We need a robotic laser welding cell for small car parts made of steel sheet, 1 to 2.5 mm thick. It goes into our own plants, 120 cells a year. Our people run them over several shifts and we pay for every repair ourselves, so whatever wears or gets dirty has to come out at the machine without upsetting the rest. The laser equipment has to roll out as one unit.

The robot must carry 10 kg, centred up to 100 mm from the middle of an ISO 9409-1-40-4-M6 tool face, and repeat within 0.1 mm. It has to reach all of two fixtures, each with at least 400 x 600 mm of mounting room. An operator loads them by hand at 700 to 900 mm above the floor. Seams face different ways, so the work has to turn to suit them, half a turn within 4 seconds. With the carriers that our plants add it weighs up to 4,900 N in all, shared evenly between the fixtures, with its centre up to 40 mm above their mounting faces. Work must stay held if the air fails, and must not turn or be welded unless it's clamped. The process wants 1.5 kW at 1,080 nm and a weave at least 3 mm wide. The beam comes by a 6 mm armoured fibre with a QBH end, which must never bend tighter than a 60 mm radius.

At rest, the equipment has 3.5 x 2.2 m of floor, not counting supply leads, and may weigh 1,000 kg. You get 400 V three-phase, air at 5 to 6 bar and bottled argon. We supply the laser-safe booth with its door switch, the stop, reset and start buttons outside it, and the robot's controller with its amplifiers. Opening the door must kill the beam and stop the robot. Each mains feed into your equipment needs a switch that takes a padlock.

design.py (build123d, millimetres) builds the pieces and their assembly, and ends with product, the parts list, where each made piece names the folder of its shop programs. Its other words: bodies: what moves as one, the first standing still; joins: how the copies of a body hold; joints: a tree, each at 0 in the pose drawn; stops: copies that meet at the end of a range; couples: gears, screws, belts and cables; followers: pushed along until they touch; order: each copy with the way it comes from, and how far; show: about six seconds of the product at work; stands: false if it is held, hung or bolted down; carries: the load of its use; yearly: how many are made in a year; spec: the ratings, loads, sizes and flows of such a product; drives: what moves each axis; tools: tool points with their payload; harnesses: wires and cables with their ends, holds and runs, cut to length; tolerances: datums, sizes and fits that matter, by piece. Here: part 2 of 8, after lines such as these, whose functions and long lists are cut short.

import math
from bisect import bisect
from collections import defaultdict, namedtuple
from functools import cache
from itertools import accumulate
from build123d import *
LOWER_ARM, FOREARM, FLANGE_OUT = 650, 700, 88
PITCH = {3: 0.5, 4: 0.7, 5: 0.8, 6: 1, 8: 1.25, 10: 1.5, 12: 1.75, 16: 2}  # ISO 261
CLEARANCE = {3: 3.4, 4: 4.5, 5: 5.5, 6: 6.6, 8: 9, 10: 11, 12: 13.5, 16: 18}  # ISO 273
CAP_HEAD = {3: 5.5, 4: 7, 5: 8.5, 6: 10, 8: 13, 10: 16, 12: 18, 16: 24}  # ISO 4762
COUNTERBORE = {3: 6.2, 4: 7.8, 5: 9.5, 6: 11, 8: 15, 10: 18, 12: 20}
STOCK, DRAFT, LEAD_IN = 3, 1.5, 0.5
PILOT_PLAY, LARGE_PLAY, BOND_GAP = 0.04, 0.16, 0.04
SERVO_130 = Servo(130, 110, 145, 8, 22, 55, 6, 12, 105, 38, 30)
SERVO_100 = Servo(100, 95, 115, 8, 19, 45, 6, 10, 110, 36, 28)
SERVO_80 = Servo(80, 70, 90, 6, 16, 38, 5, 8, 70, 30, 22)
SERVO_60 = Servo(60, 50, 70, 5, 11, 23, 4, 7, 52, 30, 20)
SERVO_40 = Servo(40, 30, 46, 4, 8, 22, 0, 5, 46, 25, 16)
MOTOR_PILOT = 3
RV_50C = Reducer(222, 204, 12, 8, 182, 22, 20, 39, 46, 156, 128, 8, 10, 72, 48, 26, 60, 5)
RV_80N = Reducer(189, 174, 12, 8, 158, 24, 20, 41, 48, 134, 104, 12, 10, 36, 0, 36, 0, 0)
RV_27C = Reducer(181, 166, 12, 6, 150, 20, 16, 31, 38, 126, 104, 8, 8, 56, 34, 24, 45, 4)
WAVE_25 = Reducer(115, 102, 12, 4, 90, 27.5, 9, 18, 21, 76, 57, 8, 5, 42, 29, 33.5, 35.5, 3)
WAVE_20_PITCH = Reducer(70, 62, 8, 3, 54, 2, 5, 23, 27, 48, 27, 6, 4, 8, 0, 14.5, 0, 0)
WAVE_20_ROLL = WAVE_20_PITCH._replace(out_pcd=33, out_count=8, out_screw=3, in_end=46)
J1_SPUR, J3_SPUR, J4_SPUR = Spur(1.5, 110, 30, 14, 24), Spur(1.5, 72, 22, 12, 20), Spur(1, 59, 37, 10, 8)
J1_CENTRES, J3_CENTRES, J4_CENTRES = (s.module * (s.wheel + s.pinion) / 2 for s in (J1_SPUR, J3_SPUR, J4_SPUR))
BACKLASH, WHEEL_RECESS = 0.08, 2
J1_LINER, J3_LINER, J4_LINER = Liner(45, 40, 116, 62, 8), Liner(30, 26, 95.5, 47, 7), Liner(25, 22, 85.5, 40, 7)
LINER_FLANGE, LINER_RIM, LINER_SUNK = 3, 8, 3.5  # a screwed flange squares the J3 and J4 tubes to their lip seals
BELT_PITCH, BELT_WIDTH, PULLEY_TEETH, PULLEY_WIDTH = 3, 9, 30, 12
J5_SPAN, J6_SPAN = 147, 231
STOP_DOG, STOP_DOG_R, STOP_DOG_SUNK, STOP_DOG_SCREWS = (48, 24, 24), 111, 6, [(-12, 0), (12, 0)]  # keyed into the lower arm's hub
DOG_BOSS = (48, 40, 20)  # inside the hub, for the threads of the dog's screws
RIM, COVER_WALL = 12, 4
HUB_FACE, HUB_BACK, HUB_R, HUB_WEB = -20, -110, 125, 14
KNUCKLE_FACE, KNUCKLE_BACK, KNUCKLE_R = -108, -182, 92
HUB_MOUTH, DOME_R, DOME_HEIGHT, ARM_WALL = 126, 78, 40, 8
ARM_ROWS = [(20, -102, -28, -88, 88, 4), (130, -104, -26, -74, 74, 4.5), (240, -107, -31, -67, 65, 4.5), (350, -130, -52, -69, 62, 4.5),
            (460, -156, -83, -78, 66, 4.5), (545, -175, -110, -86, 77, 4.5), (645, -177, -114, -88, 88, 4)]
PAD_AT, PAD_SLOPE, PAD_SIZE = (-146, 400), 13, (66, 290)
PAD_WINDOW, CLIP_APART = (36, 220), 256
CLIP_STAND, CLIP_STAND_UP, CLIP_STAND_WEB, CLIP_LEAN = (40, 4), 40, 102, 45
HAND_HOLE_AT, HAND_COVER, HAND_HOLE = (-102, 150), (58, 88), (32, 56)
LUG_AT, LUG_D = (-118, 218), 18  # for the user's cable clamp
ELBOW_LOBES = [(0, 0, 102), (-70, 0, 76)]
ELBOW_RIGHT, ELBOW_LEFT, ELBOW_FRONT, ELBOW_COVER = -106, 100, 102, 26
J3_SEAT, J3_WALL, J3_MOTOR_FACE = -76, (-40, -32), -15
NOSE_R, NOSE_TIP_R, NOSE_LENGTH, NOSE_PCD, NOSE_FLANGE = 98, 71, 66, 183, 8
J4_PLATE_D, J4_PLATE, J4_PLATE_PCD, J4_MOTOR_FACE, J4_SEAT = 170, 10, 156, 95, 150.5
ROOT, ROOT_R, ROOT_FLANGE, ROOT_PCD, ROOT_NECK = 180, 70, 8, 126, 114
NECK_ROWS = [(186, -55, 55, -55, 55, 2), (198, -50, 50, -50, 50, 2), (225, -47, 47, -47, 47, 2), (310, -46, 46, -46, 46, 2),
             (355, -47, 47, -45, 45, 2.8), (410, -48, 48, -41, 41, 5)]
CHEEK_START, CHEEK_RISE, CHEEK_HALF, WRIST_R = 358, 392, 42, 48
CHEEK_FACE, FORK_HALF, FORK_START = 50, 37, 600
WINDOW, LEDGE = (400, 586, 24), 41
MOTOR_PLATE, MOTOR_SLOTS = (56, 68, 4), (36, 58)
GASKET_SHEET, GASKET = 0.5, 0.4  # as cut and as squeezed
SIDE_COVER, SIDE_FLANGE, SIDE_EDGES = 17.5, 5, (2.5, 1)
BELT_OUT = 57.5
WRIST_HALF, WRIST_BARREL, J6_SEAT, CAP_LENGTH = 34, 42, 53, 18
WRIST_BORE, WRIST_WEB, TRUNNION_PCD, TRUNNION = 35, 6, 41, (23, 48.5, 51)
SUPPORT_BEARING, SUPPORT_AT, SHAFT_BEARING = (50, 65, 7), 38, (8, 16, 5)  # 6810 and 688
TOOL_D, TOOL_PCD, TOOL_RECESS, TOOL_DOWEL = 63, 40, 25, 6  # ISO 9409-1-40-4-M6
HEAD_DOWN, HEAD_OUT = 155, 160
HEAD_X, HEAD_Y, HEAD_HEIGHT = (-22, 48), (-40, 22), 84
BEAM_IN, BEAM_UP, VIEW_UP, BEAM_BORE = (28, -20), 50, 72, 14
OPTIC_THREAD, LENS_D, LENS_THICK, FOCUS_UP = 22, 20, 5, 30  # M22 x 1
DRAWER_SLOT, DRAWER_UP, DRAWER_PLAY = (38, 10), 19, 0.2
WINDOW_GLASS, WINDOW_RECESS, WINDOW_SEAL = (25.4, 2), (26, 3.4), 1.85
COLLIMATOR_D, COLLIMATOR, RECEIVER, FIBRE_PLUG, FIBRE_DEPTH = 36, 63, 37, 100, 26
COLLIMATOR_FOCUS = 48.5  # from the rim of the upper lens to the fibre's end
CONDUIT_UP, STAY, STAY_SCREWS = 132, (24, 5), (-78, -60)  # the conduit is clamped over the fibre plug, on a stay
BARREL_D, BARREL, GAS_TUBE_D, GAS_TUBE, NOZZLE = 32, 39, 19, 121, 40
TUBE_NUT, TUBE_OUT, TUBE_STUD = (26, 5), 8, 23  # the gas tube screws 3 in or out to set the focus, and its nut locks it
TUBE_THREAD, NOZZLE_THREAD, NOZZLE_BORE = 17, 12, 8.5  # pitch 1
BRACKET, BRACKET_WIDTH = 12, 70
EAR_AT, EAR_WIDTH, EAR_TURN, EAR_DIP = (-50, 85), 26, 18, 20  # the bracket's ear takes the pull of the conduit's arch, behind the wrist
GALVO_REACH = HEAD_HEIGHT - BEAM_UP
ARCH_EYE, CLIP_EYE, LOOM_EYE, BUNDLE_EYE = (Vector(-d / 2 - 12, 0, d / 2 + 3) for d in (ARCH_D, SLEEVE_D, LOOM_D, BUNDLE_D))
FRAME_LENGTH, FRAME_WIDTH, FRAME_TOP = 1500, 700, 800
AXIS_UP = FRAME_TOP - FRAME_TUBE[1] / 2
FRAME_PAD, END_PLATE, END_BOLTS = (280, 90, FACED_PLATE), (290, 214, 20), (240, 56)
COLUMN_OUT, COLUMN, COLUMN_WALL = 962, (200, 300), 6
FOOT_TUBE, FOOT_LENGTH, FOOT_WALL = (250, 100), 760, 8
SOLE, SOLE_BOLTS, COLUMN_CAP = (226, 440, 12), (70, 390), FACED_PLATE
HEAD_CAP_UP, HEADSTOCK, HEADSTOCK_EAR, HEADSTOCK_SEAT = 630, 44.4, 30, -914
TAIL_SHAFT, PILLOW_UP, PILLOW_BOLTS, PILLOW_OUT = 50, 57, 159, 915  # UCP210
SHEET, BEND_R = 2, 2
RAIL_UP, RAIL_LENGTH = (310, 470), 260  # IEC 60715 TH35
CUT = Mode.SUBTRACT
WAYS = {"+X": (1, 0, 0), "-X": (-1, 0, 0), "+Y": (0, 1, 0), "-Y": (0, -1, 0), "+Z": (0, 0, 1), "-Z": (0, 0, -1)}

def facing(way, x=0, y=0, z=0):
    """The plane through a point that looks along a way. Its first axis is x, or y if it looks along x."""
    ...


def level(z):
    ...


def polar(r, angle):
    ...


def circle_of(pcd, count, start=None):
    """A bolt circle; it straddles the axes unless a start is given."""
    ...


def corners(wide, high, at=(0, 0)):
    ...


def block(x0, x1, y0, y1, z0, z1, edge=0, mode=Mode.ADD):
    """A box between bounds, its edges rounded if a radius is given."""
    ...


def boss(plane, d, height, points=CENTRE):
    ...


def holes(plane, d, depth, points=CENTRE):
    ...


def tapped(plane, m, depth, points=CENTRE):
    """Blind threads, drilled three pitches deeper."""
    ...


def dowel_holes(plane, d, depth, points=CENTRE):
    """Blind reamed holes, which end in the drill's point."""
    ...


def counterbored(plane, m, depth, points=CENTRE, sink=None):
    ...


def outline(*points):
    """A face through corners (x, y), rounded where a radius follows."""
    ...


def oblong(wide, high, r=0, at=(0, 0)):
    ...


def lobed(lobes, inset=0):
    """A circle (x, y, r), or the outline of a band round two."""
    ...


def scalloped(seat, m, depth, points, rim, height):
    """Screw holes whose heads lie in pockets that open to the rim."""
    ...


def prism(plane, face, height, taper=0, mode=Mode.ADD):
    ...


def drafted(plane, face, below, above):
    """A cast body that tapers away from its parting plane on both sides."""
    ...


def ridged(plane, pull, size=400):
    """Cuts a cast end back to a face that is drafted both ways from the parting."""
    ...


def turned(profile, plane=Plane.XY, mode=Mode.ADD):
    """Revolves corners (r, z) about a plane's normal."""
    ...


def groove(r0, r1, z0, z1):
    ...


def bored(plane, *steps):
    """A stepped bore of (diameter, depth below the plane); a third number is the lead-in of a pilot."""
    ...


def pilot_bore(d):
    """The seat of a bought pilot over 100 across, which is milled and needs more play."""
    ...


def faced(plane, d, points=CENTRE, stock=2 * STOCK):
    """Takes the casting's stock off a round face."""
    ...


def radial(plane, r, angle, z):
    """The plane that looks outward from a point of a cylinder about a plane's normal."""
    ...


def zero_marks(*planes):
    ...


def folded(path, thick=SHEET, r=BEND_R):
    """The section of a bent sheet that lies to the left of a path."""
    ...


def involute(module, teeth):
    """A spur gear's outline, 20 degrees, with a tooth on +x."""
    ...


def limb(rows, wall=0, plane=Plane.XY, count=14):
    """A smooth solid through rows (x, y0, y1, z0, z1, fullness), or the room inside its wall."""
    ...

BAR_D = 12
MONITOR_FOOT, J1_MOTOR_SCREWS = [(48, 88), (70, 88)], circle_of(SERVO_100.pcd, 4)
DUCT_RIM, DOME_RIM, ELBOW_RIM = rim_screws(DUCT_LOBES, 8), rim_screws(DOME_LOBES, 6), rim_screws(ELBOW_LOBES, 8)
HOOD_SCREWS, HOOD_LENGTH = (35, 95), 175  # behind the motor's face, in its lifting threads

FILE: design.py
def make_motor_hood():
    with BuildPart() as hood:
        half = SERVO_130.side / 2 + 8
        prism(Plane.XZ.offset(22), folded([(-half, -70), (-half, 0), (half, 0), (half, -70)], r=45), HOOD_LENGTH)
        holes(level(SHEET), CLEARANCE[6], SHEET, [(0, -y) for y in HOOD_SCREWS])
    return hood.part


MONITOR_OUT, MONITOR_STRIP, MONITOR_SCREWS = 195, 6, (30, 80)


def make_monitor_bracket():
    with BuildPart() as bracket:
        prism(Plane.XZ.offset(-17), folded([(38, 0), (MONITOR_OUT, 0), (MONITOR_OUT, 90)], MONITOR_STRIP, 6), 34)
        holes(level(MONITOR_STRIP), CLEARANCE[6], MONITOR_STRIP, [(x, 0) for x, _ in MONITOR_FOOT])
        holes(facing("+X", MONITOR_OUT), CLEARANCE[6], MONITOR_STRIP, [(0, z) for z in MONITOR_SCREWS])
    return bracket.part


# ================================================================ spur stages and liners
def head_recess(reducer):
    return reducer.in_pcd + CAP_HEAD[reducer.in_screw] + 2


def wheel(spur, reducer):
    with BuildPart() as gear:
        prism(Plane.XY, involute(spur.module, spur.wheel), spur.width)
        bored(facing("-Z"), (reducer.in_d, WHEEL_RECESS, LEAD_IN), (reducer.bore - 2, spur.width))
        bored(level(spur.width), (head_recess(reducer), reducer.in_screw))
        holes(level(spur.width), CLEARANCE[reducer.in_screw], spur.width, circle_of(reducer.in_pcd, 6))
    return gear.part


def pinion_hub(spur):
    return math.floor(spur.module * (spur.pinion - 2.5) - 0.2)


def pinion(spur, servo):
    """Teeth from z = 0, the hub toward the motor; a set screw bears on the key (DIN 6885)."""
    length = spur.width + spur.hub
    with BuildPart() as gear:
        prism(Plane.XY, involute(spur.module, spur.pinion), spur.width)
        boss(level(spur.width), pinion_hub(spur), spur.hub)
        bored(level(length), (servo.shaft, length, LEAD_IN))
        block(0, key_top(servo) + 0.2, -servo.key / 2, servo.key / 2, 0, length, mode=CUT)
        holes(facing("+X", pinion_hub(spur), 0, spur.width + spur.hub / 2), 4, pinion_hub(spur))
    return gear.part


def key_top(servo):
    return servo.shaft / 2 + 0.4 * servo.key


def liner_profile(liner):
    """The end at z = 0 is set in retaining compound, which also keeps the grease in; the other runs in the lip seal."""
    r, bore = (liner.d - BOND_GAP) / 2, liner.bore / 2
    return [(bore + LEAD_IN, 0), (r - LEAD_IN, 0), (r, 1), (r, liner.length - 1), (r - LEAD_IN, liner.length), (bore + LEAD_IN, liner.length),
            (bore, liner.length - 1), (bore, 1)]


def flanged_profile(liner):
    """The flange's seat lies on z = 0; retaining compound on it and on the pilot keeps the grease in."""
    r, bore, rim, tip = (liner.d - BOND_GAP) / 2, liner.bore / 2, liner.d / 2 + LINER_RIM, liner.length - LINER_FLANGE
    return [(bore + 1, -LINER_FLANGE), (rim - 0.3, -LINER_FLANGE), (rim, 0.3 - LINER_FLANGE), (rim, -0.3), (rim - 0.3, 0), (r, 0), (r, tip - 1), (r - LEAD_IN, tip),
            (bore + LEAD_IN, tip), (bore, tip - 1), (bore, 1 - LINER_FLANGE)]


def liner_screws(liner):
    return circle_of(liner.d + LINER_RIM + 1, 3, 30)


def liner_seat(liner):
    return liner.d + 2 * LINER_RIM + 1


def flanged_liner(liner):
    with BuildPart() as tube:
        turned(flanged_profile(liner))
        holes(Plane.XY, CLEARANCE[3], LINER_FLANGE, liner_screws(liner))
    return tube.part


def lathe_piece(profile):
    with BuildPart() as piece:
        turned(profile)
    return piece.part


def make_j1_wheel():
    return wheel(J1_SPUR, RV_50C)


def make_j3_wheel():
    return wheel(J3_SPUR, RV_27C)


def make_j4_wheel():
    return wheel(J4_SPUR, WAVE_25)


def make_j1_pinion():
    return pinion(J1_SPUR, SERVO_100)


def make_j3_pinion():
    return pinion(J3_SPUR, SERVO_80)


def make_j4_pinion():
    return pinion(J4_SPUR, SERVO_60)


def make_j1_liner():
    return lathe_piece(liner_profile(J1_LINER))


def make_j3_liner():
    return flanged_liner(J3_LINER)


def make_j4_liner():
    return flanged_liner(J4_LINER)


# ================================================================ lower arm: z along it from J2
ALONG_ARM = Plane((0, 0, 0), (0, 0, 1), (-1, 0, 0))
KNUCKLE = facing("-Y", z=LOWER_ARM)
PAD = Plane((0, *PAD_AT), (1, 0, 0), (0, *polar(1, 180 + PAD_SLOPE)))
PAD_SCREWS = [(x, y) for x in (-26, 26) for y in (-100, -35, 35, 100)]
CLIP_SCREW, STAND_SCREWS = (0, -CLIP_APART / 2), [(side * 10, CLIP_APART / 2) for side in (-1, 1)]
CLIP_SCREWS = [CLIP_SCREW, *STAND_SCREWS]
STAND_SEAT = facing("+Z", 0, CLIP_STAND_WEB - 22, CLIP_STAND_UP + CLIP_STAND[1])
HAND_SEAT, HAND_SCREWS, LUG_SEAT = facing("-Y", 0, *HAND_HOLE_AT), corners(HAND_COVER[0] - 14, HAND_COVER[1] - 14), facing("-Y", 0, *LUG_AT)
ARM_BARS = [(-62, 290), (-124, 505)]  # y and z of the cast bars that the harness is tied to
# Opposite the hand hole: screws here hold the casting while both reducer seats are cut
TOOLING_SEAT, TOOLING_HOLES = facing("+Y", 0, HUB_FACE - 6, 162), [(-8, 0), (8, 0)]
ZERO_ANGLE = 45
ZERO_SEAT, ZERO_SCREWS = Plane(Rot(0, ZERO_ANGLE, 0) * facing("+X", HUB_R).location), [(-34, 0), (-52, 0)]  # for the zeroing gauge
J3_OUTPUT = J3_SEAT - RV_27C.out
DOG_SEAT = facing("+Y", 0, HUB_FACE - STOP_DOG_SUNK, STOP_DOG_R)
ARM_MARKS = [radial(Plane.XZ, HUB_R, 135, 6 - HUB_FACE), radial(KNUCKLE, KNUCKLE_R, 45, 6 - KNUCKLE_FACE)]
WASHER, SOLE_WASHER = (10.5, 20, 2), (13, 24, 2.5)  # ISO 7089


@cache
def lower_arm_form():
    with BuildPart() as form:
        turned([(0, -HUB_FACE - 14), (HUB_R, -HUB_FACE - 14), (HUB_R, 36, 30), (HUB_R - 12, 80, 60), (HUB_R - 33, 6 - HUB_BACK), (0, 6 - HUB_BACK)], Plane.XZ)
        add(limb(ARM_ROWS, plane=ALONG_ARM))
        fillet(form.edges(Select.NEW), 12)
        turned([(0, -KNUCKLE_FACE - 14), (KNUCKLE_R, -KNUCKLE_FACE - 14), (KNUCKLE_R, 150, 80), (DOME_R - 0.5, 6 - KNUCKLE_BACK), (0, 6 - KNUCKLE_BACK)], KNUCKLE)
        for z, r, inner, outer in ((0, HUB_R, HUB_FACE, HUB_BACK), (LOWER_ARM, KNUCKLE_R, KNUCKLE_FACE, KNUCKLE_BACK)):
            ridged(facing("+Y", 0, inner + 5, z), "+X", 2 * r + 20)
            ridged(facing("-Y", 0, outer - 4.5, z), "+X", 2 * r + 20)
        prism(facing("+X", KNUCKLE_R - 12, KNUCKLE_FACE - 10, LOWER_ARM - 20), oblong(16, 36, 4), 18, 5)  # zeroing lug
        prism(PAD.offset(-13), oblong(*PAD_SIZE, 16), 13 + 2 * STOCK)
        ridged(PAD.offset(STOCK), "+X", PAD_SIZE[1] + 2)
        turned([(0, -15), (LUG_D / 2 + 1, -15), (LUG_D / 2, 1.5), (0, 2.5)], LUG_SEAT)
    return form.part


@cache
def lower_arm_room():
    with BuildPart() as room:
        add(limb(ARM_ROWS, ARM_WALL, ALONG_ARM))
        extrude(-(DOG_SEAT * oblong(*DOG_BOSS[:2], 10, (0, (DOG_BOSS[1] - STOP_DOG[1]) / 2))), amount=DOG_BOSS[2], taper=DRAFT, mode=CUT)
        fillet(room.edges(Select.NEW), ARM_WALL / 2)
        holes(Plane.XZ.offset(RV_80N.out + HUB_WEB + 5), 2 * HUB_R - 36, 60)
        holes(KNUCKLE.offset(HUB_WEB + 5 - J3_OUTPUT), 2 * KNUCKLE_R - 10, 60)
        prism(PAD.offset(-15), oblong(PAD_SIZE[0] - 2, PAD_SIZE[1] - 2, 16), 15, mode=CUT)
        for plane, floor, back in ((Plane.XZ, RV_80N.out + HUB_WEB + 2, -HUB_BACK), (KNUCKLE, HUB_WEB + 2 - J3_OUTPUT, -KNUCKLE_BACK)):
            turned([(0, floor), (HUB_MOUTH / 2, floor, 3), (HUB_MOUTH / 2, back + 40), (0, back + 42)], plane)
        prism(PAD.offset(-25), oblong(*PAD_WINDOW, 14), 55)
        prism(HAND_SEAT.offset(-15), oblong(*HAND_HOLE, 12), 45)
        for y, z in ARM_BARS:
            holes(facing("+X", 100, y, z), BAR_D, 200)
    return room.part


def make_lower_arm():
    with BuildPart() as arm:
        add(lower_arm_form())
        add(lower_arm_room(), mode=CUT)
        inner = facing("+Y", y=HUB_FACE)
        faced(inner, 2 * HUB_R + 4, stock=8)
        bored(inner, (RV_80N.od + 4, 11), (RV_80N.body + 4, RV_80N.out + HUB_FACE - 5), (pilot_bore(RV_80N.out_d), RV_80N.out + HUB_FACE, LEAD_IN))
        prism(DOG_SEAT, oblong(STOP_DOG[0] + 0.1, 46, 6.5, (0, 4)), STOP_DOG_SUNK + STOCK, mode=CUT)
        tapped(DOG_SEAT, 8, 17, STOP_DOG_SCREWS)
        zero_marks(*ARM_MARKS)
        tapped(ZERO_SEAT, 8, 16, ZERO_SCREWS)
        faced(facing("-Y", y=HUB_BACK), 2 * HUB_R)
        inner = facing("+Y", 0, KNUCKLE_FACE, LOWER_ARM)
        faced(inner, 2 * KNUCKLE_R + 20)
        bored(inner, (pilot_bore(RV_27C.out_d), KNUCKLE_FACE - J3_OUTPUT, LEAD_IN),
              (J3_LINER.seal, KNUCKLE_FACE - J3_OUTPUT + J3_LINER.seal_width, LEAD_IN), (J3_LINER.d + 4, 30))
        for web, reducer, seat in ((Plane.XZ.offset(RV_80N.out + HUB_WEB), RV_80N, WASHER[1] + 0.5), (KNUCKLE.offset(HUB_WEB - J3_OUTPUT), RV_27C, COUNTERBORE[8])):
            output = circle_of(reducer.out_pcd, reducer.out_count)
            faced(web, seat, output)
            holes(web, CLEARANCE[reducer.out_screw], HUB_WEB, output)
        faced(KNUCKLE.offset(-KNUCKLE_BACK), 2 * KNUCKLE_R)
        tapped(KNUCKLE.offset(-KNUCKLE_BACK), 4, 8, DOME_RIM)
        prism(PAD, oblong(PAD_SIZE[0] + 4, PAD_SIZE[1] + 4, 16), 4, mode=CUT)
        tapped(PAD, 4, 8, PAD_SCREWS)
        tapped(PAD, 6, 10, CLIP_SCREWS)
        prism(HAND_SEAT, oblong(HAND_COVER[0] + 2, HAND_COVER[1] + 2, 11), 5, mode=CUT)
        holes(HAND_SEAT, 4, 10, HAND_SCREWS)
        holes(TOOLING_SEAT, CLEARANCE[6], 2 * ARM_WALL, TOOLING_HOLES)
        faced(LUG_SEAT, LUG_D + 4)
        tapped(LUG_SEAT, 6, 10)
    return arm.part


def make_stop_dog():
    with BuildPart() as dog:
        prism(Plane.XY, oblong(*STOP_DOG[:2], 2), STOP_DOG[2])
        counterbored(level(STOP_DOG[2]), 8, STOP_DOG[2], STOP_DOG_SCREWS, sink=9)
    return dog.part


def make_hand_hole_cover():
    with BuildPart() as cover:
        prism(Plane.XY, oblong(*HAND_COVER, 10), SHEET)
        holes(level(SHEET), CLEARANCE[4], SHEET, HAND_SCREWS)
    return cover.part


def make_arm_cover():
    with BuildPart() as cover:
        prism(Plane.XY, oblong(*PAD_SIZE, 16), SHEET)
        holes(level(SHEET), CLEARANCE[4], SHEET, PAD_SCREWS)
        holes(level(SHEET), CLEARANCE[6], SHEET, CLIP_SCREWS)
    return cover.part


def make_clip_stand():
    wide, thick = CLIP_STAND
    with BuildPart() as stand:
        path = [(CLIP_STAND_WEB - 34, CLIP_STAND_UP), (CLIP_STAND_WEB, CLIP_STAND_UP), (CLIP_STAND_WEB, 0), (CLIP_APART / 2 + 10, 0)]
        prism(facing("+X", -wide / 2), folded(path, thick, thick), wide)
        holes(level(thick), CLEARANCE[6], thick, STAND_SCREWS)
        holes(STAND_SEAT, 6, thick)
    return stand.part


# ================================================================ elbow: x along the forearm from J3
J3_CASE_SEAT = facing("-Y", y=J3_SEAT)
J3_MOTOR_SEAT = facing("+Y", -J3_CENTRES, J3_MOTOR_FACE)
J3_LINER_SEAT = facing("+Y", y=J3_WALL[1] - 1.5)
ELBOW_POST = (52, -14)  # x and z of the cast post that the harness is tied to
TOP_PAD, TOP_PAD_UP, TOP_PAD_SCREWS = (70, 60), 116, [(-65, -20), (-25, -20)]
# Grease goes in at one plug and out at the other; all lie under the elbow's cover
J3_GREASE_SEAT, J3_GREASE, J4_GREASE = facing("+Y", y=J3_WALL[1] - 1), [(-12, -64), (-12, 64)], [(25, 55), (58, -20)]
ELBOW_MARK, NOSE_MARK, J4_MARK = radial(Plane.XZ, ELBOW_LOBES[0][2] - 2, -45, -6 - ELBOW_RIGHT), radial(Plane.XY, NOSE_TIP_R, 60, NOSE_LENGTH - 3), radial(Plane.XY, ROOT_R, 60, 3)


@cache
def elbow_form():
    with BuildPart() as form:
        drafted(Plane.XZ, lobed(ELBOW_LOBES, -3), ELBOW_LEFT + STOCK, 66)
        fillet(form.edges().group_by(Axis.Y)[0], 20)
        turned([(0, 0), (ELBOW_LOBES[0][2] + 1, 0), (ELBOW_LOBES[0][2] - 2, STOCK - ELBOW_RIGHT), (RV_27C.od / 2, STOCK - ELBOW_RIGHT), (RV_27C.od / 2 - 1, STOCK - J3_SEAT, 3),
                (RV_27C.body / 2 - STOCK, STOCK - J3_SEAT), (RV_27C.body / 2 - STOCK - 0.5, 68, 3), (0, 68)], Plane.XZ)
        turned([(0, 0), (NOSE_R, 0), (NOSE_R, ELBOW_FRONT + STOCK), (0, ELBOW_FRONT + STOCK + 3)], facing("+X"))
        turned([(0, 3 - J3_WALL[0]), (RV_27C.body / 2 - STOCK - 1, 3 - J3_WALL[0], 3), (RV_27C.body / 2 - STOCK + 0.5, 2.5 - J3_SEAT), (RV_27C.od / 2 - 0.5, 2.5 - J3_SEAT, 3),
                (RV_27C.od / 2 + 0.5, STOCK - ELBOW_RIGHT), (0, STOCK - ELBOW_RIGHT)], Plane.XZ, CUT)
        drafted(Plane.XZ, oblong(TOP_PAD[0], 40, 4, (-45, TOP_PAD_UP - 17)), 10, TOP_PAD[1] - 10)  # pad for the user's fittings
    return form.part


@cache
def elbow_room():
    with BuildPart() as room:
        prism(facing("+Y", y=J3_WALL[1]), lobed(ELBOW_LOBES, 6), ELBOW_LEFT - 14 - J3_WALL[1])
        fillet(room.edges().filter_by(Plane.XZ), 5)
        prism(facing("+Y", y=40), lobed(ELBOW_LOBES, RIM), ELBOW_LEFT - 40 + STOCK)
        with BuildPart() as throat:
            boss(facing("+X"), J4_PLATE_D - 3, ELBOW_FRONT + 35)
            block(0, 200, -100, J3_WALL[1] - 1, -100, 100, mode=CUT)
        turned([(0, -20), (57, -20), (55, 2, 2), (0, 2)], J3_MOTOR_SEAT, CUT)
        boss(J3_MOTOR_SEAT.offset(J3_WALL[0] - STOCK - J3_MOTOR_FACE), 34, 40)
        turned([(0, -5), (BAR_D / 2 + 1, -5), (BAR_D / 2 - 0.5, 55, 3), (0, 55)], facing("+Y", ELBOW_POST[0], J3_WALL[1], ELBOW_POST[1]), CUT)
    return room.part


def make_elbow():
    with BuildPart() as elbow:
        add(elbow_form())
        add(elbow_room(), mode=CUT)
        right, left, front = facing("-Y", y=ELBOW_RIGHT), facing("+Y", y=ELBOW_LEFT), facing("+X", ELBOW_FRONT)
        for side in (right, left, front):
            faced(side, 400, stock=10)
        bored(right, (RV_27C.od + 5, J3_SEAT - ELBOW_RIGHT), (pilot_bore(RV_27C.body), J3_WALL[0] - ELBOW_RIGHT, LEAD_IN),
              (J3_LINER.d, J3_MOTOR_FACE - ELBOW_RIGHT))
        faced(J3_LINER_SEAT, liner_seat(J3_LINER), stock=J3_MOTOR_FACE - J3_WALL[0])
        bored(J3_LINER_SEAT, (J3_LINER.d, J3_WALL[1] - J3_WALL[0], LEAD_IN))
        holes(J3_LINER_SEAT, 3, J3_WALL[1] - J3_WALL[0], liner_screws(J3_LINER))
        tapped(J3_CASE_SEAT, RV_27C.screw, 16, circle_of(RV_27C.pcd, RV_27C.count))
        faced(J3_MOTOR_SEAT, 116)
        bored(J3_MOTOR_SEAT, (SERVO_80.pilot, MOTOR_PILOT + 1, LEAD_IN), (40, J3_MOTOR_FACE - J3_SEAT - RV_27C.below))
        tapped(J3_MOTOR_SEAT, SERVO_80.screw, 14, circle_of(SERVO_80.pcd, 4))
        faced(J3_GREASE_SEAT, 14, J3_GREASE)
        holes(J3_GREASE_SEAT, 6, J3_WALL[1] - J3_WALL[0], J3_GREASE)
        zero_marks(ELBOW_MARK)
        tapped(left, 4, 8, ELBOW_RIM)
        bored(front, (J4_PLATE_D, ELBOW_FRONT - J4_MOTOR_FACE + 0.5, LEAD_IN))
        tapped(front, 5, 9, circle_of(NOSE_PCD, 8))
        faced(level(TOP_PAD_UP), 300)
        tapped(level(TOP_PAD_UP), 6, 10, TOP_PAD_SCREWS)
    return elbow.part


J4_RECESS, J4_LIFT = J4_MOTOR_FACE + J4_PLATE - ELBOW_FRONT, J4_SEAT - ELBOW_FRONT
NOSE_PROFILE = [(J4_PLATE_D / 2 + LEAD_IN, 0), (NOSE_R - LEAD_IN, 0), (NOSE_R, LEAD_IN), (NOSE_R, 14, 20), (NOSE_TIP_R, NOSE_LENGTH - 8, 12), (NOSE_TIP_R, NOSE_LENGTH - 1),
                (NOSE_TIP_R - 1, NOSE_LENGTH), (WAVE_25.od / 2 + 2, NOSE_LENGTH), (WAVE_25.od / 2 + 2, J4_LIFT), (WAVE_25.body / 2 + LEAD_IN, J4_LIFT),
                (WAVE_25.body / 2, J4_LIFT - LEAD_IN), (WAVE_25.body / 2, 22), (71, 22), (71, J4_RECESS), (J4_PLATE_D / 2, J4_RECESS), (J4_PLATE_D / 2, LEAD_IN)]


def make_elbow_nose():
    with BuildPart() as nose:
        turned(NOSE_PROFILE)
        scalloped(level(NOSE_FLANGE), 5, NOSE_FLANGE, circle_of(NOSE_PCD, 8), lobed([(0, 0, NOSE_R)]), NOSE_LENGTH)
        tapped(level(J4_LIFT), WAVE_25.screw, 8, circle_of(WAVE_25.pcd, WAVE_25.count))
        tapped(facing("-Z", z=J4_RECESS), 4, 8, circle_of(J4_PLATE_PCD, 4))
        zero_marks(NOSE_MARK)
    return nose.part


def disc_profile(d, bore, thick, edge=LEAD_IN):
    """A ring with all four edges broken."""
    r, b = d / 2, bore / 2
    return [(b + edge, 0), (r - edge, 0), (r, edge), (r, thick - edge), (r - edge, thick), (b + edge, thick), (b, thick - edge), (b, edge)]


J4_PLATE_PROFILE = [(liner_seat(J4_LINER) / 2, 0), *disc_profile(J4_PLATE_D - LARGE_PLAY, J4_LINER.d, J4_PLATE)[1:-1], (J4_LINER.d / 2, LINER_SUNK + LEAD_IN),
                    (J4_LINER.d / 2 + LEAD_IN, LINER_SUNK), (liner_seat(J4_LINER) / 2, LINER_SUNK)]


def make_j4_motor_plate():
    with BuildPart() as plate:
        turned(J4_PLATE_PROFILE)
        seat = facing("-Z", y=J4_CENTRES)
        bored(seat, (SERVO_60.pilot, J4_PLATE, LEAD_IN))
        holes(seat, SERVO_60.screw, J4_PLATE, circle_of(SERVO_60.pcd, 4))
        counterbored(facing("-Z"), 4, J4_PLATE, circle_of(J4_PLATE_PCD, 4))
        holes(facing("-Z"), 6, J4_PLATE, J4_GREASE)
        holes(level(J4_PLATE), 3, J4_PLATE, liner_screws(J4_LINER))
    return plate.part


J4_FLANGE = ROOT - J4_SEAT - WAVE_25.out
J4_SPIGOT = 82
J4_FLANGE_PROFILE = [(WAVE_25.out_d / 2 + LEAD_IN, -2), (ROOT_R - LEAD_IN, -2), (ROOT_R, LEAD_IN - 2), (ROOT_R, J4_FLANGE - LEAD_IN), (ROOT_R - LEAD_IN, J4_FLANGE),
                     ((J4_SPIGOT - PILOT_PLAY) / 2, J4_FLANGE), ((J4_SPIGOT - PILOT_PLAY) / 2, J4_FLANGE + 2), (J4_SPIGOT / 2 - LEAD_IN, J4_FLANGE + 2.5),
                     (J4_LINER.d / 2 + 1.5, J4_FLANGE + 2.5), (J4_LINER.d / 2 + 1.5, J4_LINER.seal_width), (J4_LINER.seal / 2, J4_LINER.seal_width),
                     (J4_LINER.seal / 2, LEAD_IN), (J4_LINER.seal / 2 + LEAD_IN, 0), (WAVE_25.out_d / 2, 0), (WAVE_25.out_d / 2, LEAD_IN - 2)]


def make_j4_flange():
    with BuildPart() as flange:
        turned(J4_FLANGE_PROFILE)
        holes(level(J4_FLANGE + 2.5), CLEARANCE[WAVE_25.out_screw], J4_FLANGE + 2.5, circle_of(WAVE_25.out_pcd, WAVE_25.out_count))
        holes(level(J4_FLANGE), 5, J4_FLANGE + 2, circle_of(ROOT_PCD, 12))
        zero_marks(J4_MARK)
    return flange.part


# ================================================================ forearm: x along it from J3
def cheek(inset=0):
    """The side outline of the forearm's fork and of its covers, from the wrist centre."""
    nose, rise = CHEEK_START - FOREARM, CHEEK_RISE - FOREARM
    run = math.hypot(rise, CHEEK_HALF)
    touch = polar(WRIST_R, math.degrees(math.atan2(CHEEK_HALF, rise) - math.acos(WRIST_R / run)))
    with BuildSketch(mode=Mode.PRIVATE) as side:
        with BuildLine():
            FilletPolyline(touch, (rise, CHEEK_HALF), (nose, 14), (nose, -14), (rise, -CHEEK_HALF), (touch[0], -touch[1]), radius=24)
            ThreePointArc((touch[0], -touch[1]), (WRIST_R, 0), touch)
        make_face()
        if inset:
            offset(amount=-inset)
    face = side.face()
    return face if face.normal_at().Z > 0 else -face


def cheek_edge(x):
    return WRIST_R + (CHEEK_HALF - WRIST_R) * x / (CHEEK_RISE - FOREARM)


CHEEK_SCREWS = [*[(x, side * round(cheek_edge(x) - 4.5, 1)) for x in (-292, -236, -194, -178, -122, -66, -12) for side in (-1, 1)],
                *[polar(WRIST_R - 4.5, a) for a in (-30, 30)], (CHEEK_START - FOREARM + 4.5, 0)]
RIGHT_CHEEK, LEFT_CHEEK = facing("-Y", FOREARM, -CHEEK_FACE), facing("+Y", FOREARM, CHEEK_FACE)
FOREARM_BAR = (402, 12)  # x and y of the cast bar that the harness is tied to
FOREARM_CLIP, ROOT_BACK = (-275, 0), facing("+X", ROOT + ROOT_FLANGE)
BELT_PORTS = [(-186, 0), (-168, 0), (22, 0)]  # screws shut these holes in the side covers
FORK_MARK, WRIST_MARK = radial(RIGHT_CHEEK, WRIST_R, 65, -8), radial(Plane.XZ, WRIST_BARREL - 0.3, 65, WRIST_HALF - 6)


@cache
def forearm_form():
    with BuildPart() as form:
        prism(LEFT_CHEEK.offset(-2 * CHEEK_FACE - 5), cheek(), 2 * CHEEK_FACE + 10)
        side = CHEEK_FACE + 2
        prism(facing("+X"), outline((side, -60), (side + 1.5, 0), (side, 60), (-side, 60), (-side - 1.5, 0), (-side, -60)), 2 * FOREARM, mode=Mode.INTERSECT)
        add(limb(NECK_ROWS, count=18))
        with BuildPart():
            boss(facing("+X", ROOT - 8), 2 * ROOT_R, ROOT_FLANGE + 16)
            ridged(facing("-X", ROOT - 4.5), "+Z")
            ridged(ROOT_BACK.offset(4), "+Z")
        for way in ("+Z", "-Z"):  # the fork's gap widens from the parting
            loft([facing(way, FORK_START + 100, 0, z * WAYS[way][2]) * oblong(200 + grow, 2 * FORK_HALF + grow, 12) for z, grow in ((0, 0), (55, 2))], mode=CUT)
    return form.part


@cache
def forearm_room():
    with BuildPart() as room:
        turned([(0, ROOT - 52), (J4_SPIGOT / 2 - 2, ROOT - 50), (J4_SPIGOT / 2 - 2, 330), (29, 385, 10), (0, 386)], facing("+X"))
        block(372, FORK_START - 8, -30, 30, -35, 35, 6)
        prism(facing("+Y", (WINDOW[0] + WINDOW[1]) / 2, -80), oblong(WINDOW[1] - WINDOW[0], 2 * WINDOW[2], 5), 160)
        holes(facing("+Z", *FOREARM_BAR, 50), BAR_D, 100)
    return room.part

def make_forearm():
    with BuildPart() as arm:
        add(forearm_form())
        add(forearm_room(), mode=CUT)
        root = facing("-X", ROOT)
        faced(root, 2 * ROOT_R + 4)
        bored(root, (J4_SPIGOT, 4, LEAD_IN))
        turned([(ROOT_NECK / 2, 0), (ROOT_R + 2, 0), (ROOT_R + 2, 6), (ROOT_NECK / 2, 6)], ROOT_BACK, CUT)
        holes(ROOT_BACK, CLEARANCE[5], ROOT_FLANGE, circle_of(ROOT_PCD, 12))
        for side, span in ((RIGHT_CHEEK, J5_SPAN), (LEFT_CHEEK, J6_SPAN)):
            prism(side, cheek(-2), 2 * STOCK, mode=CUT)
            tapped(side, 3, 7.5, CHEEK_SCREWS)
            ledge = side.offset(LEDGE - CHEEK_FACE)
            prism(ledge, oblong(MOTOR_PLATE[0] + 10, MOTOR_PLATE[1] + 1, 5.5, (-span, 0)), CHEEK_FACE - LEDGE, mode=CUT)
            tapped(ledge, 4, 7, corners(*MOTOR_SLOTS, (-span, 0)))
        bored(RIGHT_CHEEK, (WAVE_20_PITCH.od + 1, WAVE_20_PITCH.flange + 1), (WAVE_20_PITCH.body, 20, LEAD_IN))
        holes(RIGHT_CHEEK, WAVE_20_PITCH.screw, 20, circle_of(WAVE_20_PITCH.pcd, WAVE_20_PITCH.count))
        bored(LEFT_CHEEK, (SUPPORT_BEARING[1] + BOND_GAP, 20, LEAD_IN))
        zero_marks(FORK_MARK)
    return arm.part


def make_side_cover():
    with BuildPart() as cover:
        prism(level(SIDE_FLANGE), cheek(9), SIDE_COVER - SIDE_FLANGE)
        chamfer(cover.edges().group_by(Axis.Z)[-1], SIDE_EDGES[0])
        with BuildPart() as flange:
            prism(Plane.XY, cheek(), SIDE_FLANGE)
            chamfer(flange.edges().group_by(Axis.Z)[-1], SIDE_EDGES[1])
        with BuildSketch(mode=Mode.PRIVATE) as tray:
            add(cheek(12))
            with Locations(FOREARM_CLIP):
                Circle(7, mode=CUT)  # boss for a hose clip, behind the belt
        prism(Plane.XY, tray.face(), SIDE_COVER - 3, mode=CUT)
        holes(level(SIDE_COVER), 6, SIDE_COVER, [FOREARM_CLIP])
        holes(level(SIDE_COVER), 4, SIDE_COVER, BELT_PORTS)
        holes(level(SIDE_FLANGE), CLEARANCE[3], SIDE_FLANGE, CHEEK_SCREWS)
    return cover.part


def make_side_gasket():
    with BuildPart() as gasket:
        prism(Plane.XY, cheek(), GASKET_SHEET)
        prism(Plane.XY, cheek(9), GASKET_SHEET, mode=CUT)
        holes(level(GASKET_SHEET), CLEARANCE[3], GASKET_SHEET, CHEEK_SCREWS)
    return gasket.part


def make_wrist_motor_plate():
    wide, high, thick = MOTOR_PLATE
    with BuildPart() as plate:  # its slots tension the belt
        with BuildSketch():
            RectangleRounded(wide, high, 5)
            Circle(SERVO_40.pilot / 2 + 0.15, mode=CUT)
            with Locations(*corners(*MOTOR_SLOTS)):
                SlotCenterToCenter(4, CLEARANCE[4], mode=CUT)
        extrude(amount=thick)
        holes(level(thick), SERVO_40.screw, thick, circle_of(SERVO_40.pcd, 4))
    return plate.part


# ================================================================ wrist: x toward the flange from J5
J5_OUTPUT = CHEEK_FACE - 1 - WAVE_20_PITCH.out
MITRE_GREASE = facing("-X", 2 - WRIST_BARREL)


@cache
def wrist_body_form():
    half = WRIST_HALF + 2
    with BuildPart() as form:
        turned([(0, -half), (WRIST_BARREL - 0.5, -half, 5), (WRIST_BARREL + 0.5, 0), (WRIST_BARREL - 0.5, half, 5), (0, half)], Plane.XZ)
        turned([(0, 0), (WAVE_20_ROLL.od / 2 - 3, 0), (WAVE_20_ROLL.od / 2 + 0.5, J6_SEAT - 10), (WAVE_20_ROLL.od / 2 + 0.5, J6_SEAT + 5), (0, J6_SEAT + 5)], facing("+X"))
        ridged(facing("+X", J6_SEAT + STOCK), "+Y")
        for way, r, floor in (("+Y", WRIST_BORE / 2 - 2, 1), ("-Y", WAVE_20_PITCH.out_d / 2 - 2, J5_OUTPUT + 2)):
            turned([(0, floor), (r - 1.5, floor, 3), (r, half), (0, half)], facing(way), CUT)
    return form.part


def make_wrist_body():
    with BuildPart() as wrist:
        add(wrist_body_form())
        right, left, front = facing("-Y", y=-WRIST_HALF), facing("+Y", y=WRIST_HALF), facing("+X", J6_SEAT)
        for side in (right, left, front):
            faced(side, 200)
        bored(right, (WAVE_20_PITCH.body + 3, WRIST_HALF - J5_OUTPUT - 3), (WAVE_20_PITCH.out_d, WRIST_HALF - J5_OUTPUT, LEAD_IN))
        bored(left, (WRIST_BORE, WRIST_HALF + J5_OUTPUT - WRIST_WEB, LEAD_IN))
        holes(facing("-Y", y=-J5_OUTPUT), CLEARANCE[WAVE_20_PITCH.out_screw], WRIST_WEB, circle_of(WAVE_20_PITCH.out_pcd, WAVE_20_PITCH.out_count))
        tapped(left, 3, 7, circle_of(TRUNNION_PCD, 4))
        bored(front, (40, WAVE_20_ROLL.below + 1, LEAD_IN), (25, J6_SEAT))
        tapped(front, WAVE_20_ROLL.screw, 7, circle_of(WAVE_20_ROLL.pcd, WAVE_20_ROLL.count))
        faced(MITRE_GREASE, 14)
        holes(MITRE_GREASE, 6, 9)
        holes(MITRE_GREASE, 6 - PITCH[6], WRIST_BARREL)
        zero_marks(WRIST_MARK)
    return wrist.part


CIRCLIP_AT, CIRCLIP_GROOVE, CIRCLIP = SUPPORT_AT + SUPPORT_BEARING[2], 47, 2  # DIN 471
SHAFT_SEAT, SUPPORT_SEAT = (SHAFT_BEARING[1] + BOND_GAP) / 2, SUPPORT_BEARING[0] / 2 + 0.002  # the latter j5
TRUNNION_PROFILE = [(SHAFT_SEAT + 0.3, TRUNNION[0]), (WRIST_BORE / 2 - LEAD_IN, TRUNNION[0]), ((WRIST_BORE - PILOT_PLAY) / 2, TRUNNION[0] + LEAD_IN),
                    ((WRIST_BORE - PILOT_PLAY) / 2, WRIST_HALF), (26.5, WRIST_HALF), (26.5, SUPPORT_AT), (SUPPORT_SEAT, SUPPORT_AT),
                    (SUPPORT_SEAT, TRUNNION[2] - 0.3), (SUPPORT_SEAT - 0.3, TRUNNION[2]), (SHAFT_SEAT + 0.3, TRUNNION[2]),
                    (SHAFT_SEAT, TRUNNION[2] - 0.3), (SHAFT_SEAT, TRUNNION[1] - SHAFT_BEARING[2]), (7, TRUNNION[1] - SHAFT_BEARING[2]),
                    (7, TRUNNION[0] + SHAFT_BEARING[2]), (SHAFT_SEAT, TRUNNION[0] + SHAFT_BEARING[2]), (SHAFT_SEAT, TRUNNION[0] + 0.3)]


def make_trunnion():
    with BuildPart() as trunnion:
        turned(TRUNNION_PROFILE)
        groove(CIRCLIP_GROOVE / 2, 30, CIRCLIP_AT, CIRCLIP_AT + CIRCLIP + 0.15)
        counterbored(level(TRUNNION[2]), 3, TRUNNION[2] - WRIST_HALF, circle_of(TRUNNION_PCD, 4), sink=TRUNNION[2] - TRUNNION[1])
    return trunnion.part


MITRE_SHAFT = (J6_SEAT - WAVE_20_ROLL.in_end, BELT_OUT + PULLEY_WIDTH / 2)
MITRE_SHAFT_D = SHAFT_BEARING[0] + 0.002  # j5
MITRE_SHAFT_PROFILE = [(0, MITRE_SHAFT[0]), (3.7, MITRE_SHAFT[0]), (MITRE_SHAFT_D / 2, MITRE_SHAFT[0] + 0.3), (MITRE_SHAFT_D / 2, MITRE_SHAFT[1] - 0.3),
                       (3.7, MITRE_SHAFT[1]), (0, MITRE_SHAFT[1])]
FLAT, MITRE_SCREW = 3.5, 16


def make_mitre_shaft():
    with BuildPart() as shaft:
        turned(MITRE_SHAFT_PROFILE)
        for z in (MITRE_SCREW, BELT_OUT):
            block(FLAT, 5, -4, 4, z - 3.5, z + 3.5, mode=CUT)
    return shaft.part


CAP_PROFILE = disc_profile(WAVE_20_ROLL.od + 1, WAVE_20_ROLL.body + 0.1, CAP_LENGTH, 0.3)
CAP_MARK, TOOL_MARK = radial(Plane.XY, (WAVE_20_ROLL.od + 1) / 2, 45, CAP_LENGTH - 3), radial(Plane.XY, TOOL_D / 2, 135, 3)


def make_wrist_cap():
    with BuildPart() as cap:
        turned(CAP_PROFILE)
        counterbored(level(CAP_LENGTH), 3, CAP_LENGTH, circle_of(WAVE_20_ROLL.pcd, WAVE_20_ROLL.count), sink=4)
        zero_marks(CAP_MARK)
    return cap.part


TOOL_FLANGE = FLANGE_OUT - J6_SEAT - WAVE_20_ROLL.out
TOOL_PROFILE = [(WAVE_20_ROLL.out_d / 2 + LEAD_IN, -2), (TOOL_D / 2 - LEAD_IN, -2), (TOOL_D / 2, LEAD_IN - 2), (TOOL_D / 2, TOOL_FLANGE - LEAD_IN), (TOOL_D / 2 - LEAD_IN, TOOL_FLANGE),
                (TOOL_RECESS / 2 + 0.3, TOOL_FLANGE), (TOOL_RECESS / 2, TOOL_FLANGE - 0.3), (TOOL_RECESS / 2, 0), (WAVE_20_ROLL.out_d / 2, 0), (WAVE_20_ROLL.out_d / 2, LEAD_IN - 2)]


def make_tool_flange():
    with BuildPart() as flange:  # ISO 9409-1-40-4-M6
        turned(TOOL_PROFILE)
        counterbored(level(TOOL_FLANGE), 3, TOOL_FLANGE, circle_of(WAVE_20_ROLL.out_pcd, WAVE_20_ROLL.out_count), sink=3.5)
        holes(level(TOOL_FLANGE), 6, TOOL_FLANGE, circle_of(TOOL_PCD, 4))
        holes(level(TOOL_FLANGE), TOOL_DOWEL, TOOL_FLANGE, [(0, TOOL_PCD / 2)])
        zero_marks(TOOL_MARK)
    return flange.part


# ================================================================ welding head
HEAD_BACK = facing("-X", HEAD_X[0])
HEAD_RIGHT, HEAD_LEFT, HEAD_FRONT = facing("-Y", y=HEAD_Y[0]), facing("+Y", y=HEAD_Y[1]), facing("+X", HEAD_X[1])
BACK_SCREWS = [(y, -z) for y in (-33, 15) for z in (36, 61)]
BRACKET_SCREWS, DRIVER_SCREWS = [(0, -26), (0, 26)], [(-29, 0), (20, 0)]
HEAD_DOWEL, BRACKET_DOWELS, BACK_DOWELS = (5, 16), [(0, -15), (0, 15)], [(-33, -48.5), (15, -73)]
CAMERA_SCREWS, DRAWER_SCREW = [(-13, -48), (14, -74)], [(-27, DRAWER_UP)]
WATER_AT, GAS_AT = (39, 33), (0, 10)
DRAWER_WAY = HEAD_FRONT * oblong(*DRAWER_SLOT, 4.5, (0, DRAWER_UP))
BRACKET_END, BACK_TOP = HEAD_OUT + HEAD_X[0], HEAD_DOWN - BRACKET
BRACKET_SEAT, BACK_EDGE = facing("+Z", BRACKET_END - BRACKET / 2), Plane((0, -BACK_TOP, BRACKET / 2), (0, 0, 1), (0, -1, 0))
STAY_X, STAY_Y, STAY_TOP = BEAM_IN[0] - CLIP_EYE.Z, BEAM_IN[1] - CLIP_EYE.X, HEAD_HEIGHT + COLLIMATOR + RECEIVER + CONDUIT_UP - HEAD_DOWN
EAR_SEAT = Plane((*EAR_AT, -BRACKET / 2), (*polar(1, -EAR_TURN), 0), (*polar(1, 90 - EAR_TURN), 0))


def make_head_bracket():
    with BuildPart() as bracket:  # on ISO 9409-1-40-4-M6
        half, tip = BRACKET_WIDTH / 2, lambda side, back: tuple(EAR_SEAT.from_local_coords((side * EAR_WIDTH / 2, 0, -back)))[:2]
        ear = [(-10, half, 12), (*tip(1, 0), 3), (*tip(-1, 0), 3), (*tip(-1, 20), 12), (-36, 10, 12)]
        prism(level(-BRACKET), outline((-36, -half, 20), (BRACKET_END, -half), (BRACKET_END, half), *ear), BRACKET)
        tapped(EAR_SEAT, 6, 12)
        boss(Plane.XY, TOOL_RECESS - PILOT_PLAY, 3)
        counterbored(facing("-Z", z=-BRACKET), 6, BRACKET, circle_of(TOOL_PCD, 4), sink=6.5)
        holes(Plane.XY, TOOL_DOWEL, BRACKET, [(0, TOOL_PCD / 2)])
        holes(Plane.XY, 4, BRACKET, DRIVER_SCREWS)
        holes(Plane.XY, 5, BRACKET, [(HEAD_OUT + x, STAY_Y) for x in STAY_SCREWS])
        holes(BRACKET_SEAT, CLEARANCE[5], BRACKET, BRACKET_SCREWS)
        holes(BRACKET_SEAT, HEAD_DOWEL[0], BRACKET, BRACKET_DOWELS)
    return bracket.part


def make_head_back_plate():
    with BuildPart() as plate:  # it also shuts the cross bores of the body
        prism(Plane.XY, outline((HEAD_Y[0], -8, 3), (HEAD_Y[0], -BACK_TOP), (BRACKET_WIDTH / 2, -BACK_TOP), (BRACKET_WIDTH / 2, -120, 10), (HEAD_Y[1], -90, 10), (HEAD_Y[1], -8, 3)), BRACKET)
        counterbored(level(BRACKET), 5, BRACKET, BACK_SCREWS)
        holes(level(BRACKET), HEAD_DOWEL[0], BRACKET, BACK_DOWELS)
        tapped(BACK_EDGE, 5, 15, BRACKET_SCREWS)
        dowel_holes(BACK_EDGE, HEAD_DOWEL[0], HEAD_DOWEL[1] / 2 + 1, BRACKET_DOWELS)
    return plate.part


def make_conduit_stay():
    wide, thick = STAY
    with BuildPart() as stay:
        path = [(STAY_SCREWS[0] - 10, 0), (STAY_SCREWS[1] + 24, 0), (STAY_X, STAY_TOP - 26), (STAY_X, STAY_TOP + 12)]
        prism(Plane.XZ.offset(-wide / 2), folded(path, thick, thick), wide)
        holes(level(thick), CLEARANCE[5], thick, [(x, 0) for x in STAY_SCREWS])
        holes(facing("+X", STAY_X, 0, STAY_TOP), 6, thick)
    return stay.part


def make_head_body():
    with BuildPart() as body:
        block(*HEAD_X, *HEAD_Y, 0, HEAD_HEIGHT)
        chamfer(body.edges().filter_by(Axis.Z), 2)
        # the beam: down to the first mirror, back to the second, across to the fixed one, and down through the lens
        bored(facing("+Z", *BEAM_IN, HEAD_HEIGHT), (OPTIC_THREAD, 10), (OPTIC_THREAD - 1, 13), (BEAM_BORE, GALVO_REACH + 8))
        holes(HEAD_BACK, BEAM_BORE - 1, BEAM_IN[0] - HEAD_X[0], [(BEAM_IN[1], -BEAM_UP)])
        holes(HEAD_LEFT, BEAM_BORE - 1.5, HEAD_Y[1] - BEAM_IN[1], [(0, -BEAM_UP)])
        bored(facing("-Z"), (OPTIC_THREAD, FOCUS_UP), (OPTIC_THREAD - 1, FOCUS_UP + 2), (LENS_D + 0.05, FOCUS_UP + LENS_THICK), (17, VIEW_UP + 8))
        # seats of the galvanometers, the mirror plugs and the camera
        bored(facing("+Y", BEAM_IN[0], HEAD_Y[1], BEAM_UP), (19, HEAD_Y[1] - BEAM_IN[1] - GALVO_REACH), (15, HEAD_Y[1] - BEAM_IN[1] + 8, LEAD_IN))
        bored(facing("+Z", 0, BEAM_IN[1], HEAD_HEIGHT), (15, GALVO_REACH + 8, LEAD_IN))
        holes(HEAD_FRONT, 4, HEAD_X[1] - BEAM_IN[0], [(BEAM_IN[1] + 22, BEAM_UP)])
        holes(HEAD_RIGHT, 4, BEAM_IN[1] - HEAD_Y[0], [(0, BEAM_UP + 22)])
        holes(HEAD_BACK, 15, 7 - HEAD_X[0], [(0, -BEAM_UP), (0, -VIEW_UP)])
        holes(HEAD_LEFT, 11, HEAD_Y[1], [(0, -VIEW_UP)])
        extrude(DRAWER_WAY, amount=HEAD_X[0] - HEAD_X[1], mode=CUT)
        # water and shielding gas
        holes(HEAD_RIGHT, 4.2, HEAD_Y[1] - HEAD_Y[0], [WATER_AT])
        holes(HEAD_RIGHT, 4.2, -HEAD_Y[0], [GAS_AT])
        holes(HEAD_RIGHT, 5, 7, [WATER_AT, GAS_AT])
        holes(HEAD_LEFT, 5, 7, [(WATER_AT[0], -WATER_AT[1])])
        tapped(HEAD_BACK, 5, 10, BACK_SCREWS)
        dowel_holes(HEAD_BACK, HEAD_DOWEL[0], HEAD_DOWEL[1] / 2 + 1, BACK_DOWELS)
        tapped(HEAD_LEFT, 4, 8, CAMERA_SCREWS)
        tapped(HEAD_FRONT, 4, 8, DRAWER_SCREW)
    return body.part


def make_window_drawer():
    half, side = (DRAWER_SLOT[1] - DRAWER_PLAY) / 2, [(HEAD_X[1], 12, 2.5), (26, 12, 10), (14, 14.4, 10), (-16, 14.4, 3)]
    with BuildPart() as drawer:  # a seal pressed in over the window keeps it in, bears on the slot's roof, and holds the drawer down
        prism(level(-half), outline((HEAD_X[1], -36), (HEAD_X[1] + 10, -36, 2), (HEAD_X[1] + 10, 20, 2), (HEAD_X[1], 20), *side, *[(x, -y, r) for x, y, r in side[::-1]]), 2 * half)
        bored(level(half), WINDOW_RECESS, (17, 2 * half))
        holes(HEAD_FRONT.offset(10), CLEARANCE[4], 10, [(DRAWER_SCREW[0][0], 0)])
    return drawer.part


def threaded_end(d, length):
    """The start of a male thread that points down from z = 0, and its shank."""
    return [(d / 2 - 0.8, -length), (d / 2, 0.8 - length), (d / 2, 0)]


def relieved(profile, d, width=2):
    with BuildPart() as piece:
        turned(profile)
        groove(d / 2 - 0.7, d, -width, 0)
    return piece.part


LENS_SPACER, LENS_RING = 4, 5
LENS_STACK = COLLIMATOR + RECEIVER - FIBRE_DEPTH - COLLIMATOR_FOCUS
LENS_SEAT = LENS_STACK - 2 * LENS_THICK - LENS_SPACER
COLLIMATOR_PROFILE = [(8, -8), *threaded_end(OPTIC_THREAD, 8), (COLLIMATOR_D / 2 - 0.5, 0), (COLLIMATOR_D / 2, 0.5), (COLLIMATOR_D / 2, COLLIMATOR - 0.5),
                      (COLLIMATOR_D / 2 - 0.5, COLLIMATOR), (OPTIC_THREAD / 2, COLLIMATOR), (OPTIC_THREAD / 2, LENS_STACK - 1), (OPTIC_THREAD / 2 - 0.5, LENS_STACK - 1),
                      (OPTIC_THREAD / 2 - 0.5, LENS_STACK - 3), (LENS_D / 2 + 0.03, LENS_STACK - 3), (LENS_D / 2 + 0.03, LENS_SEAT), (8, LENS_SEAT)]
BARREL_PROFILE = [(TUBE_THREAD / 2 - 0.5, -7), *threaded_end(OPTIC_THREAD, 7), (BARREL_D / 2 - 0.5, 0), (BARREL_D / 2, 0.5), (BARREL_D / 2, BARREL - 7), (13, BARREL - 4), (13, BARREL - 1),
                  (12, BARREL), (TUBE_THREAD / 2, BARREL), (TUBE_THREAD / 2, BARREL - 19), (TUBE_THREAD / 2 - 0.5, BARREL - 19)]
GAS_TUBE_PROFILE = [(NOZZLE_THREAD / 2 - 0.5, -TUBE_STUD), *threaded_end(TUBE_THREAD, TUBE_STUD), (GAS_TUBE_D / 2, 0), (GAS_TUBE_D / 2, GAS_TUBE - 1),
                    (GAS_TUBE_D / 2 - 1, GAS_TUBE), (NOZZLE_THREAD / 2, GAS_TUBE), (NOZZLE_THREAD / 2, GAS_TUBE - 14), (NOZZLE_THREAD / 2 - 0.5, GAS_TUBE - 14)]
NOZZLE_PROFILE = [(NOZZLE_BORE / 2, -NOZZLE_THREAD), *threaded_end(NOZZLE_THREAD, NOZZLE_THREAD), (8, 0), (8, 16), (6.5, 19), (5.2, NOZZLE), (NOZZLE_BORE / 2, NOZZLE)]
LENS_RING_PROFILE, LENS_SPACER_PROFILE = disc_profile(OPTIC_THREAD, 17, LENS_RING, 0.3), disc_profile(LENS_D - 0.1, 17, LENS_SPACER, 0.2)


def make_collimator_tube():
    return relieved(COLLIMATOR_PROFILE, OPTIC_THREAD)


def make_nozzle_barrel():
    return relieved(BARREL_PROFILE, OPTIC_THREAD)


def make_gas_tube():
    return relieved(GAS_TUBE_PROFILE, TUBE_THREAD)


def make_nozzle():
    return relieved(NOZZLE_PROFILE, NOZZLE_THREAD)


def make_lens_ring():
    with BuildPart() as ring:  # slotted for a tube spanner
        turned(LENS_RING_PROFILE)
        block(-LENS_D, LENS_D, -1.75, 1.75, LENS_RING - 1.2, LENS_RING, mode=CUT)
    return ring.part


def make_lens_spacer():
    return lathe_piece(LENS_SPACER_PROFILE)


# ================================================================ positioner
SOLE_SCREWS = [(k * SOLE_BOLTS[0], side * SOLE_BOLTS[1] / 2) for k in (-1, 0, 1) for side in (-1, 1)]
COLUMN_FROM, TAIL_CAP_UP = FOOT_TUBE[1] + SOLE[2], AXIS_UP - PILLOW_UP
SHELL_SCREWS, TAIL_COVER_SCREWS = corners(220, 340, (0, 380)), [(-60, 640), (60, 640)]
RAIL_SCREWS = [(-RAIL_LENGTH / 2 + 8, 0), (RAIL_LENGTH / 2 - 8, 0)]
HEADSTOCK_BOLTS, LIFTING_THREADS = [(0, -122), (0, 122)], [(-80, -85), (80, -85)]
HEADSTOCK_OFF = HEADSTOCK_SEAT - HEADSTOCK / 2 + COLUMN_OUT
PLATE_OUT = FRAME_LENGTH / 2 + FRAME_PAD[2] + END_PLATE[2]
HUB_LENGTH, HUB_SPIGOT = -HEADSTOCK_SEAT - RV_80N.out - PLATE_OUT, 136
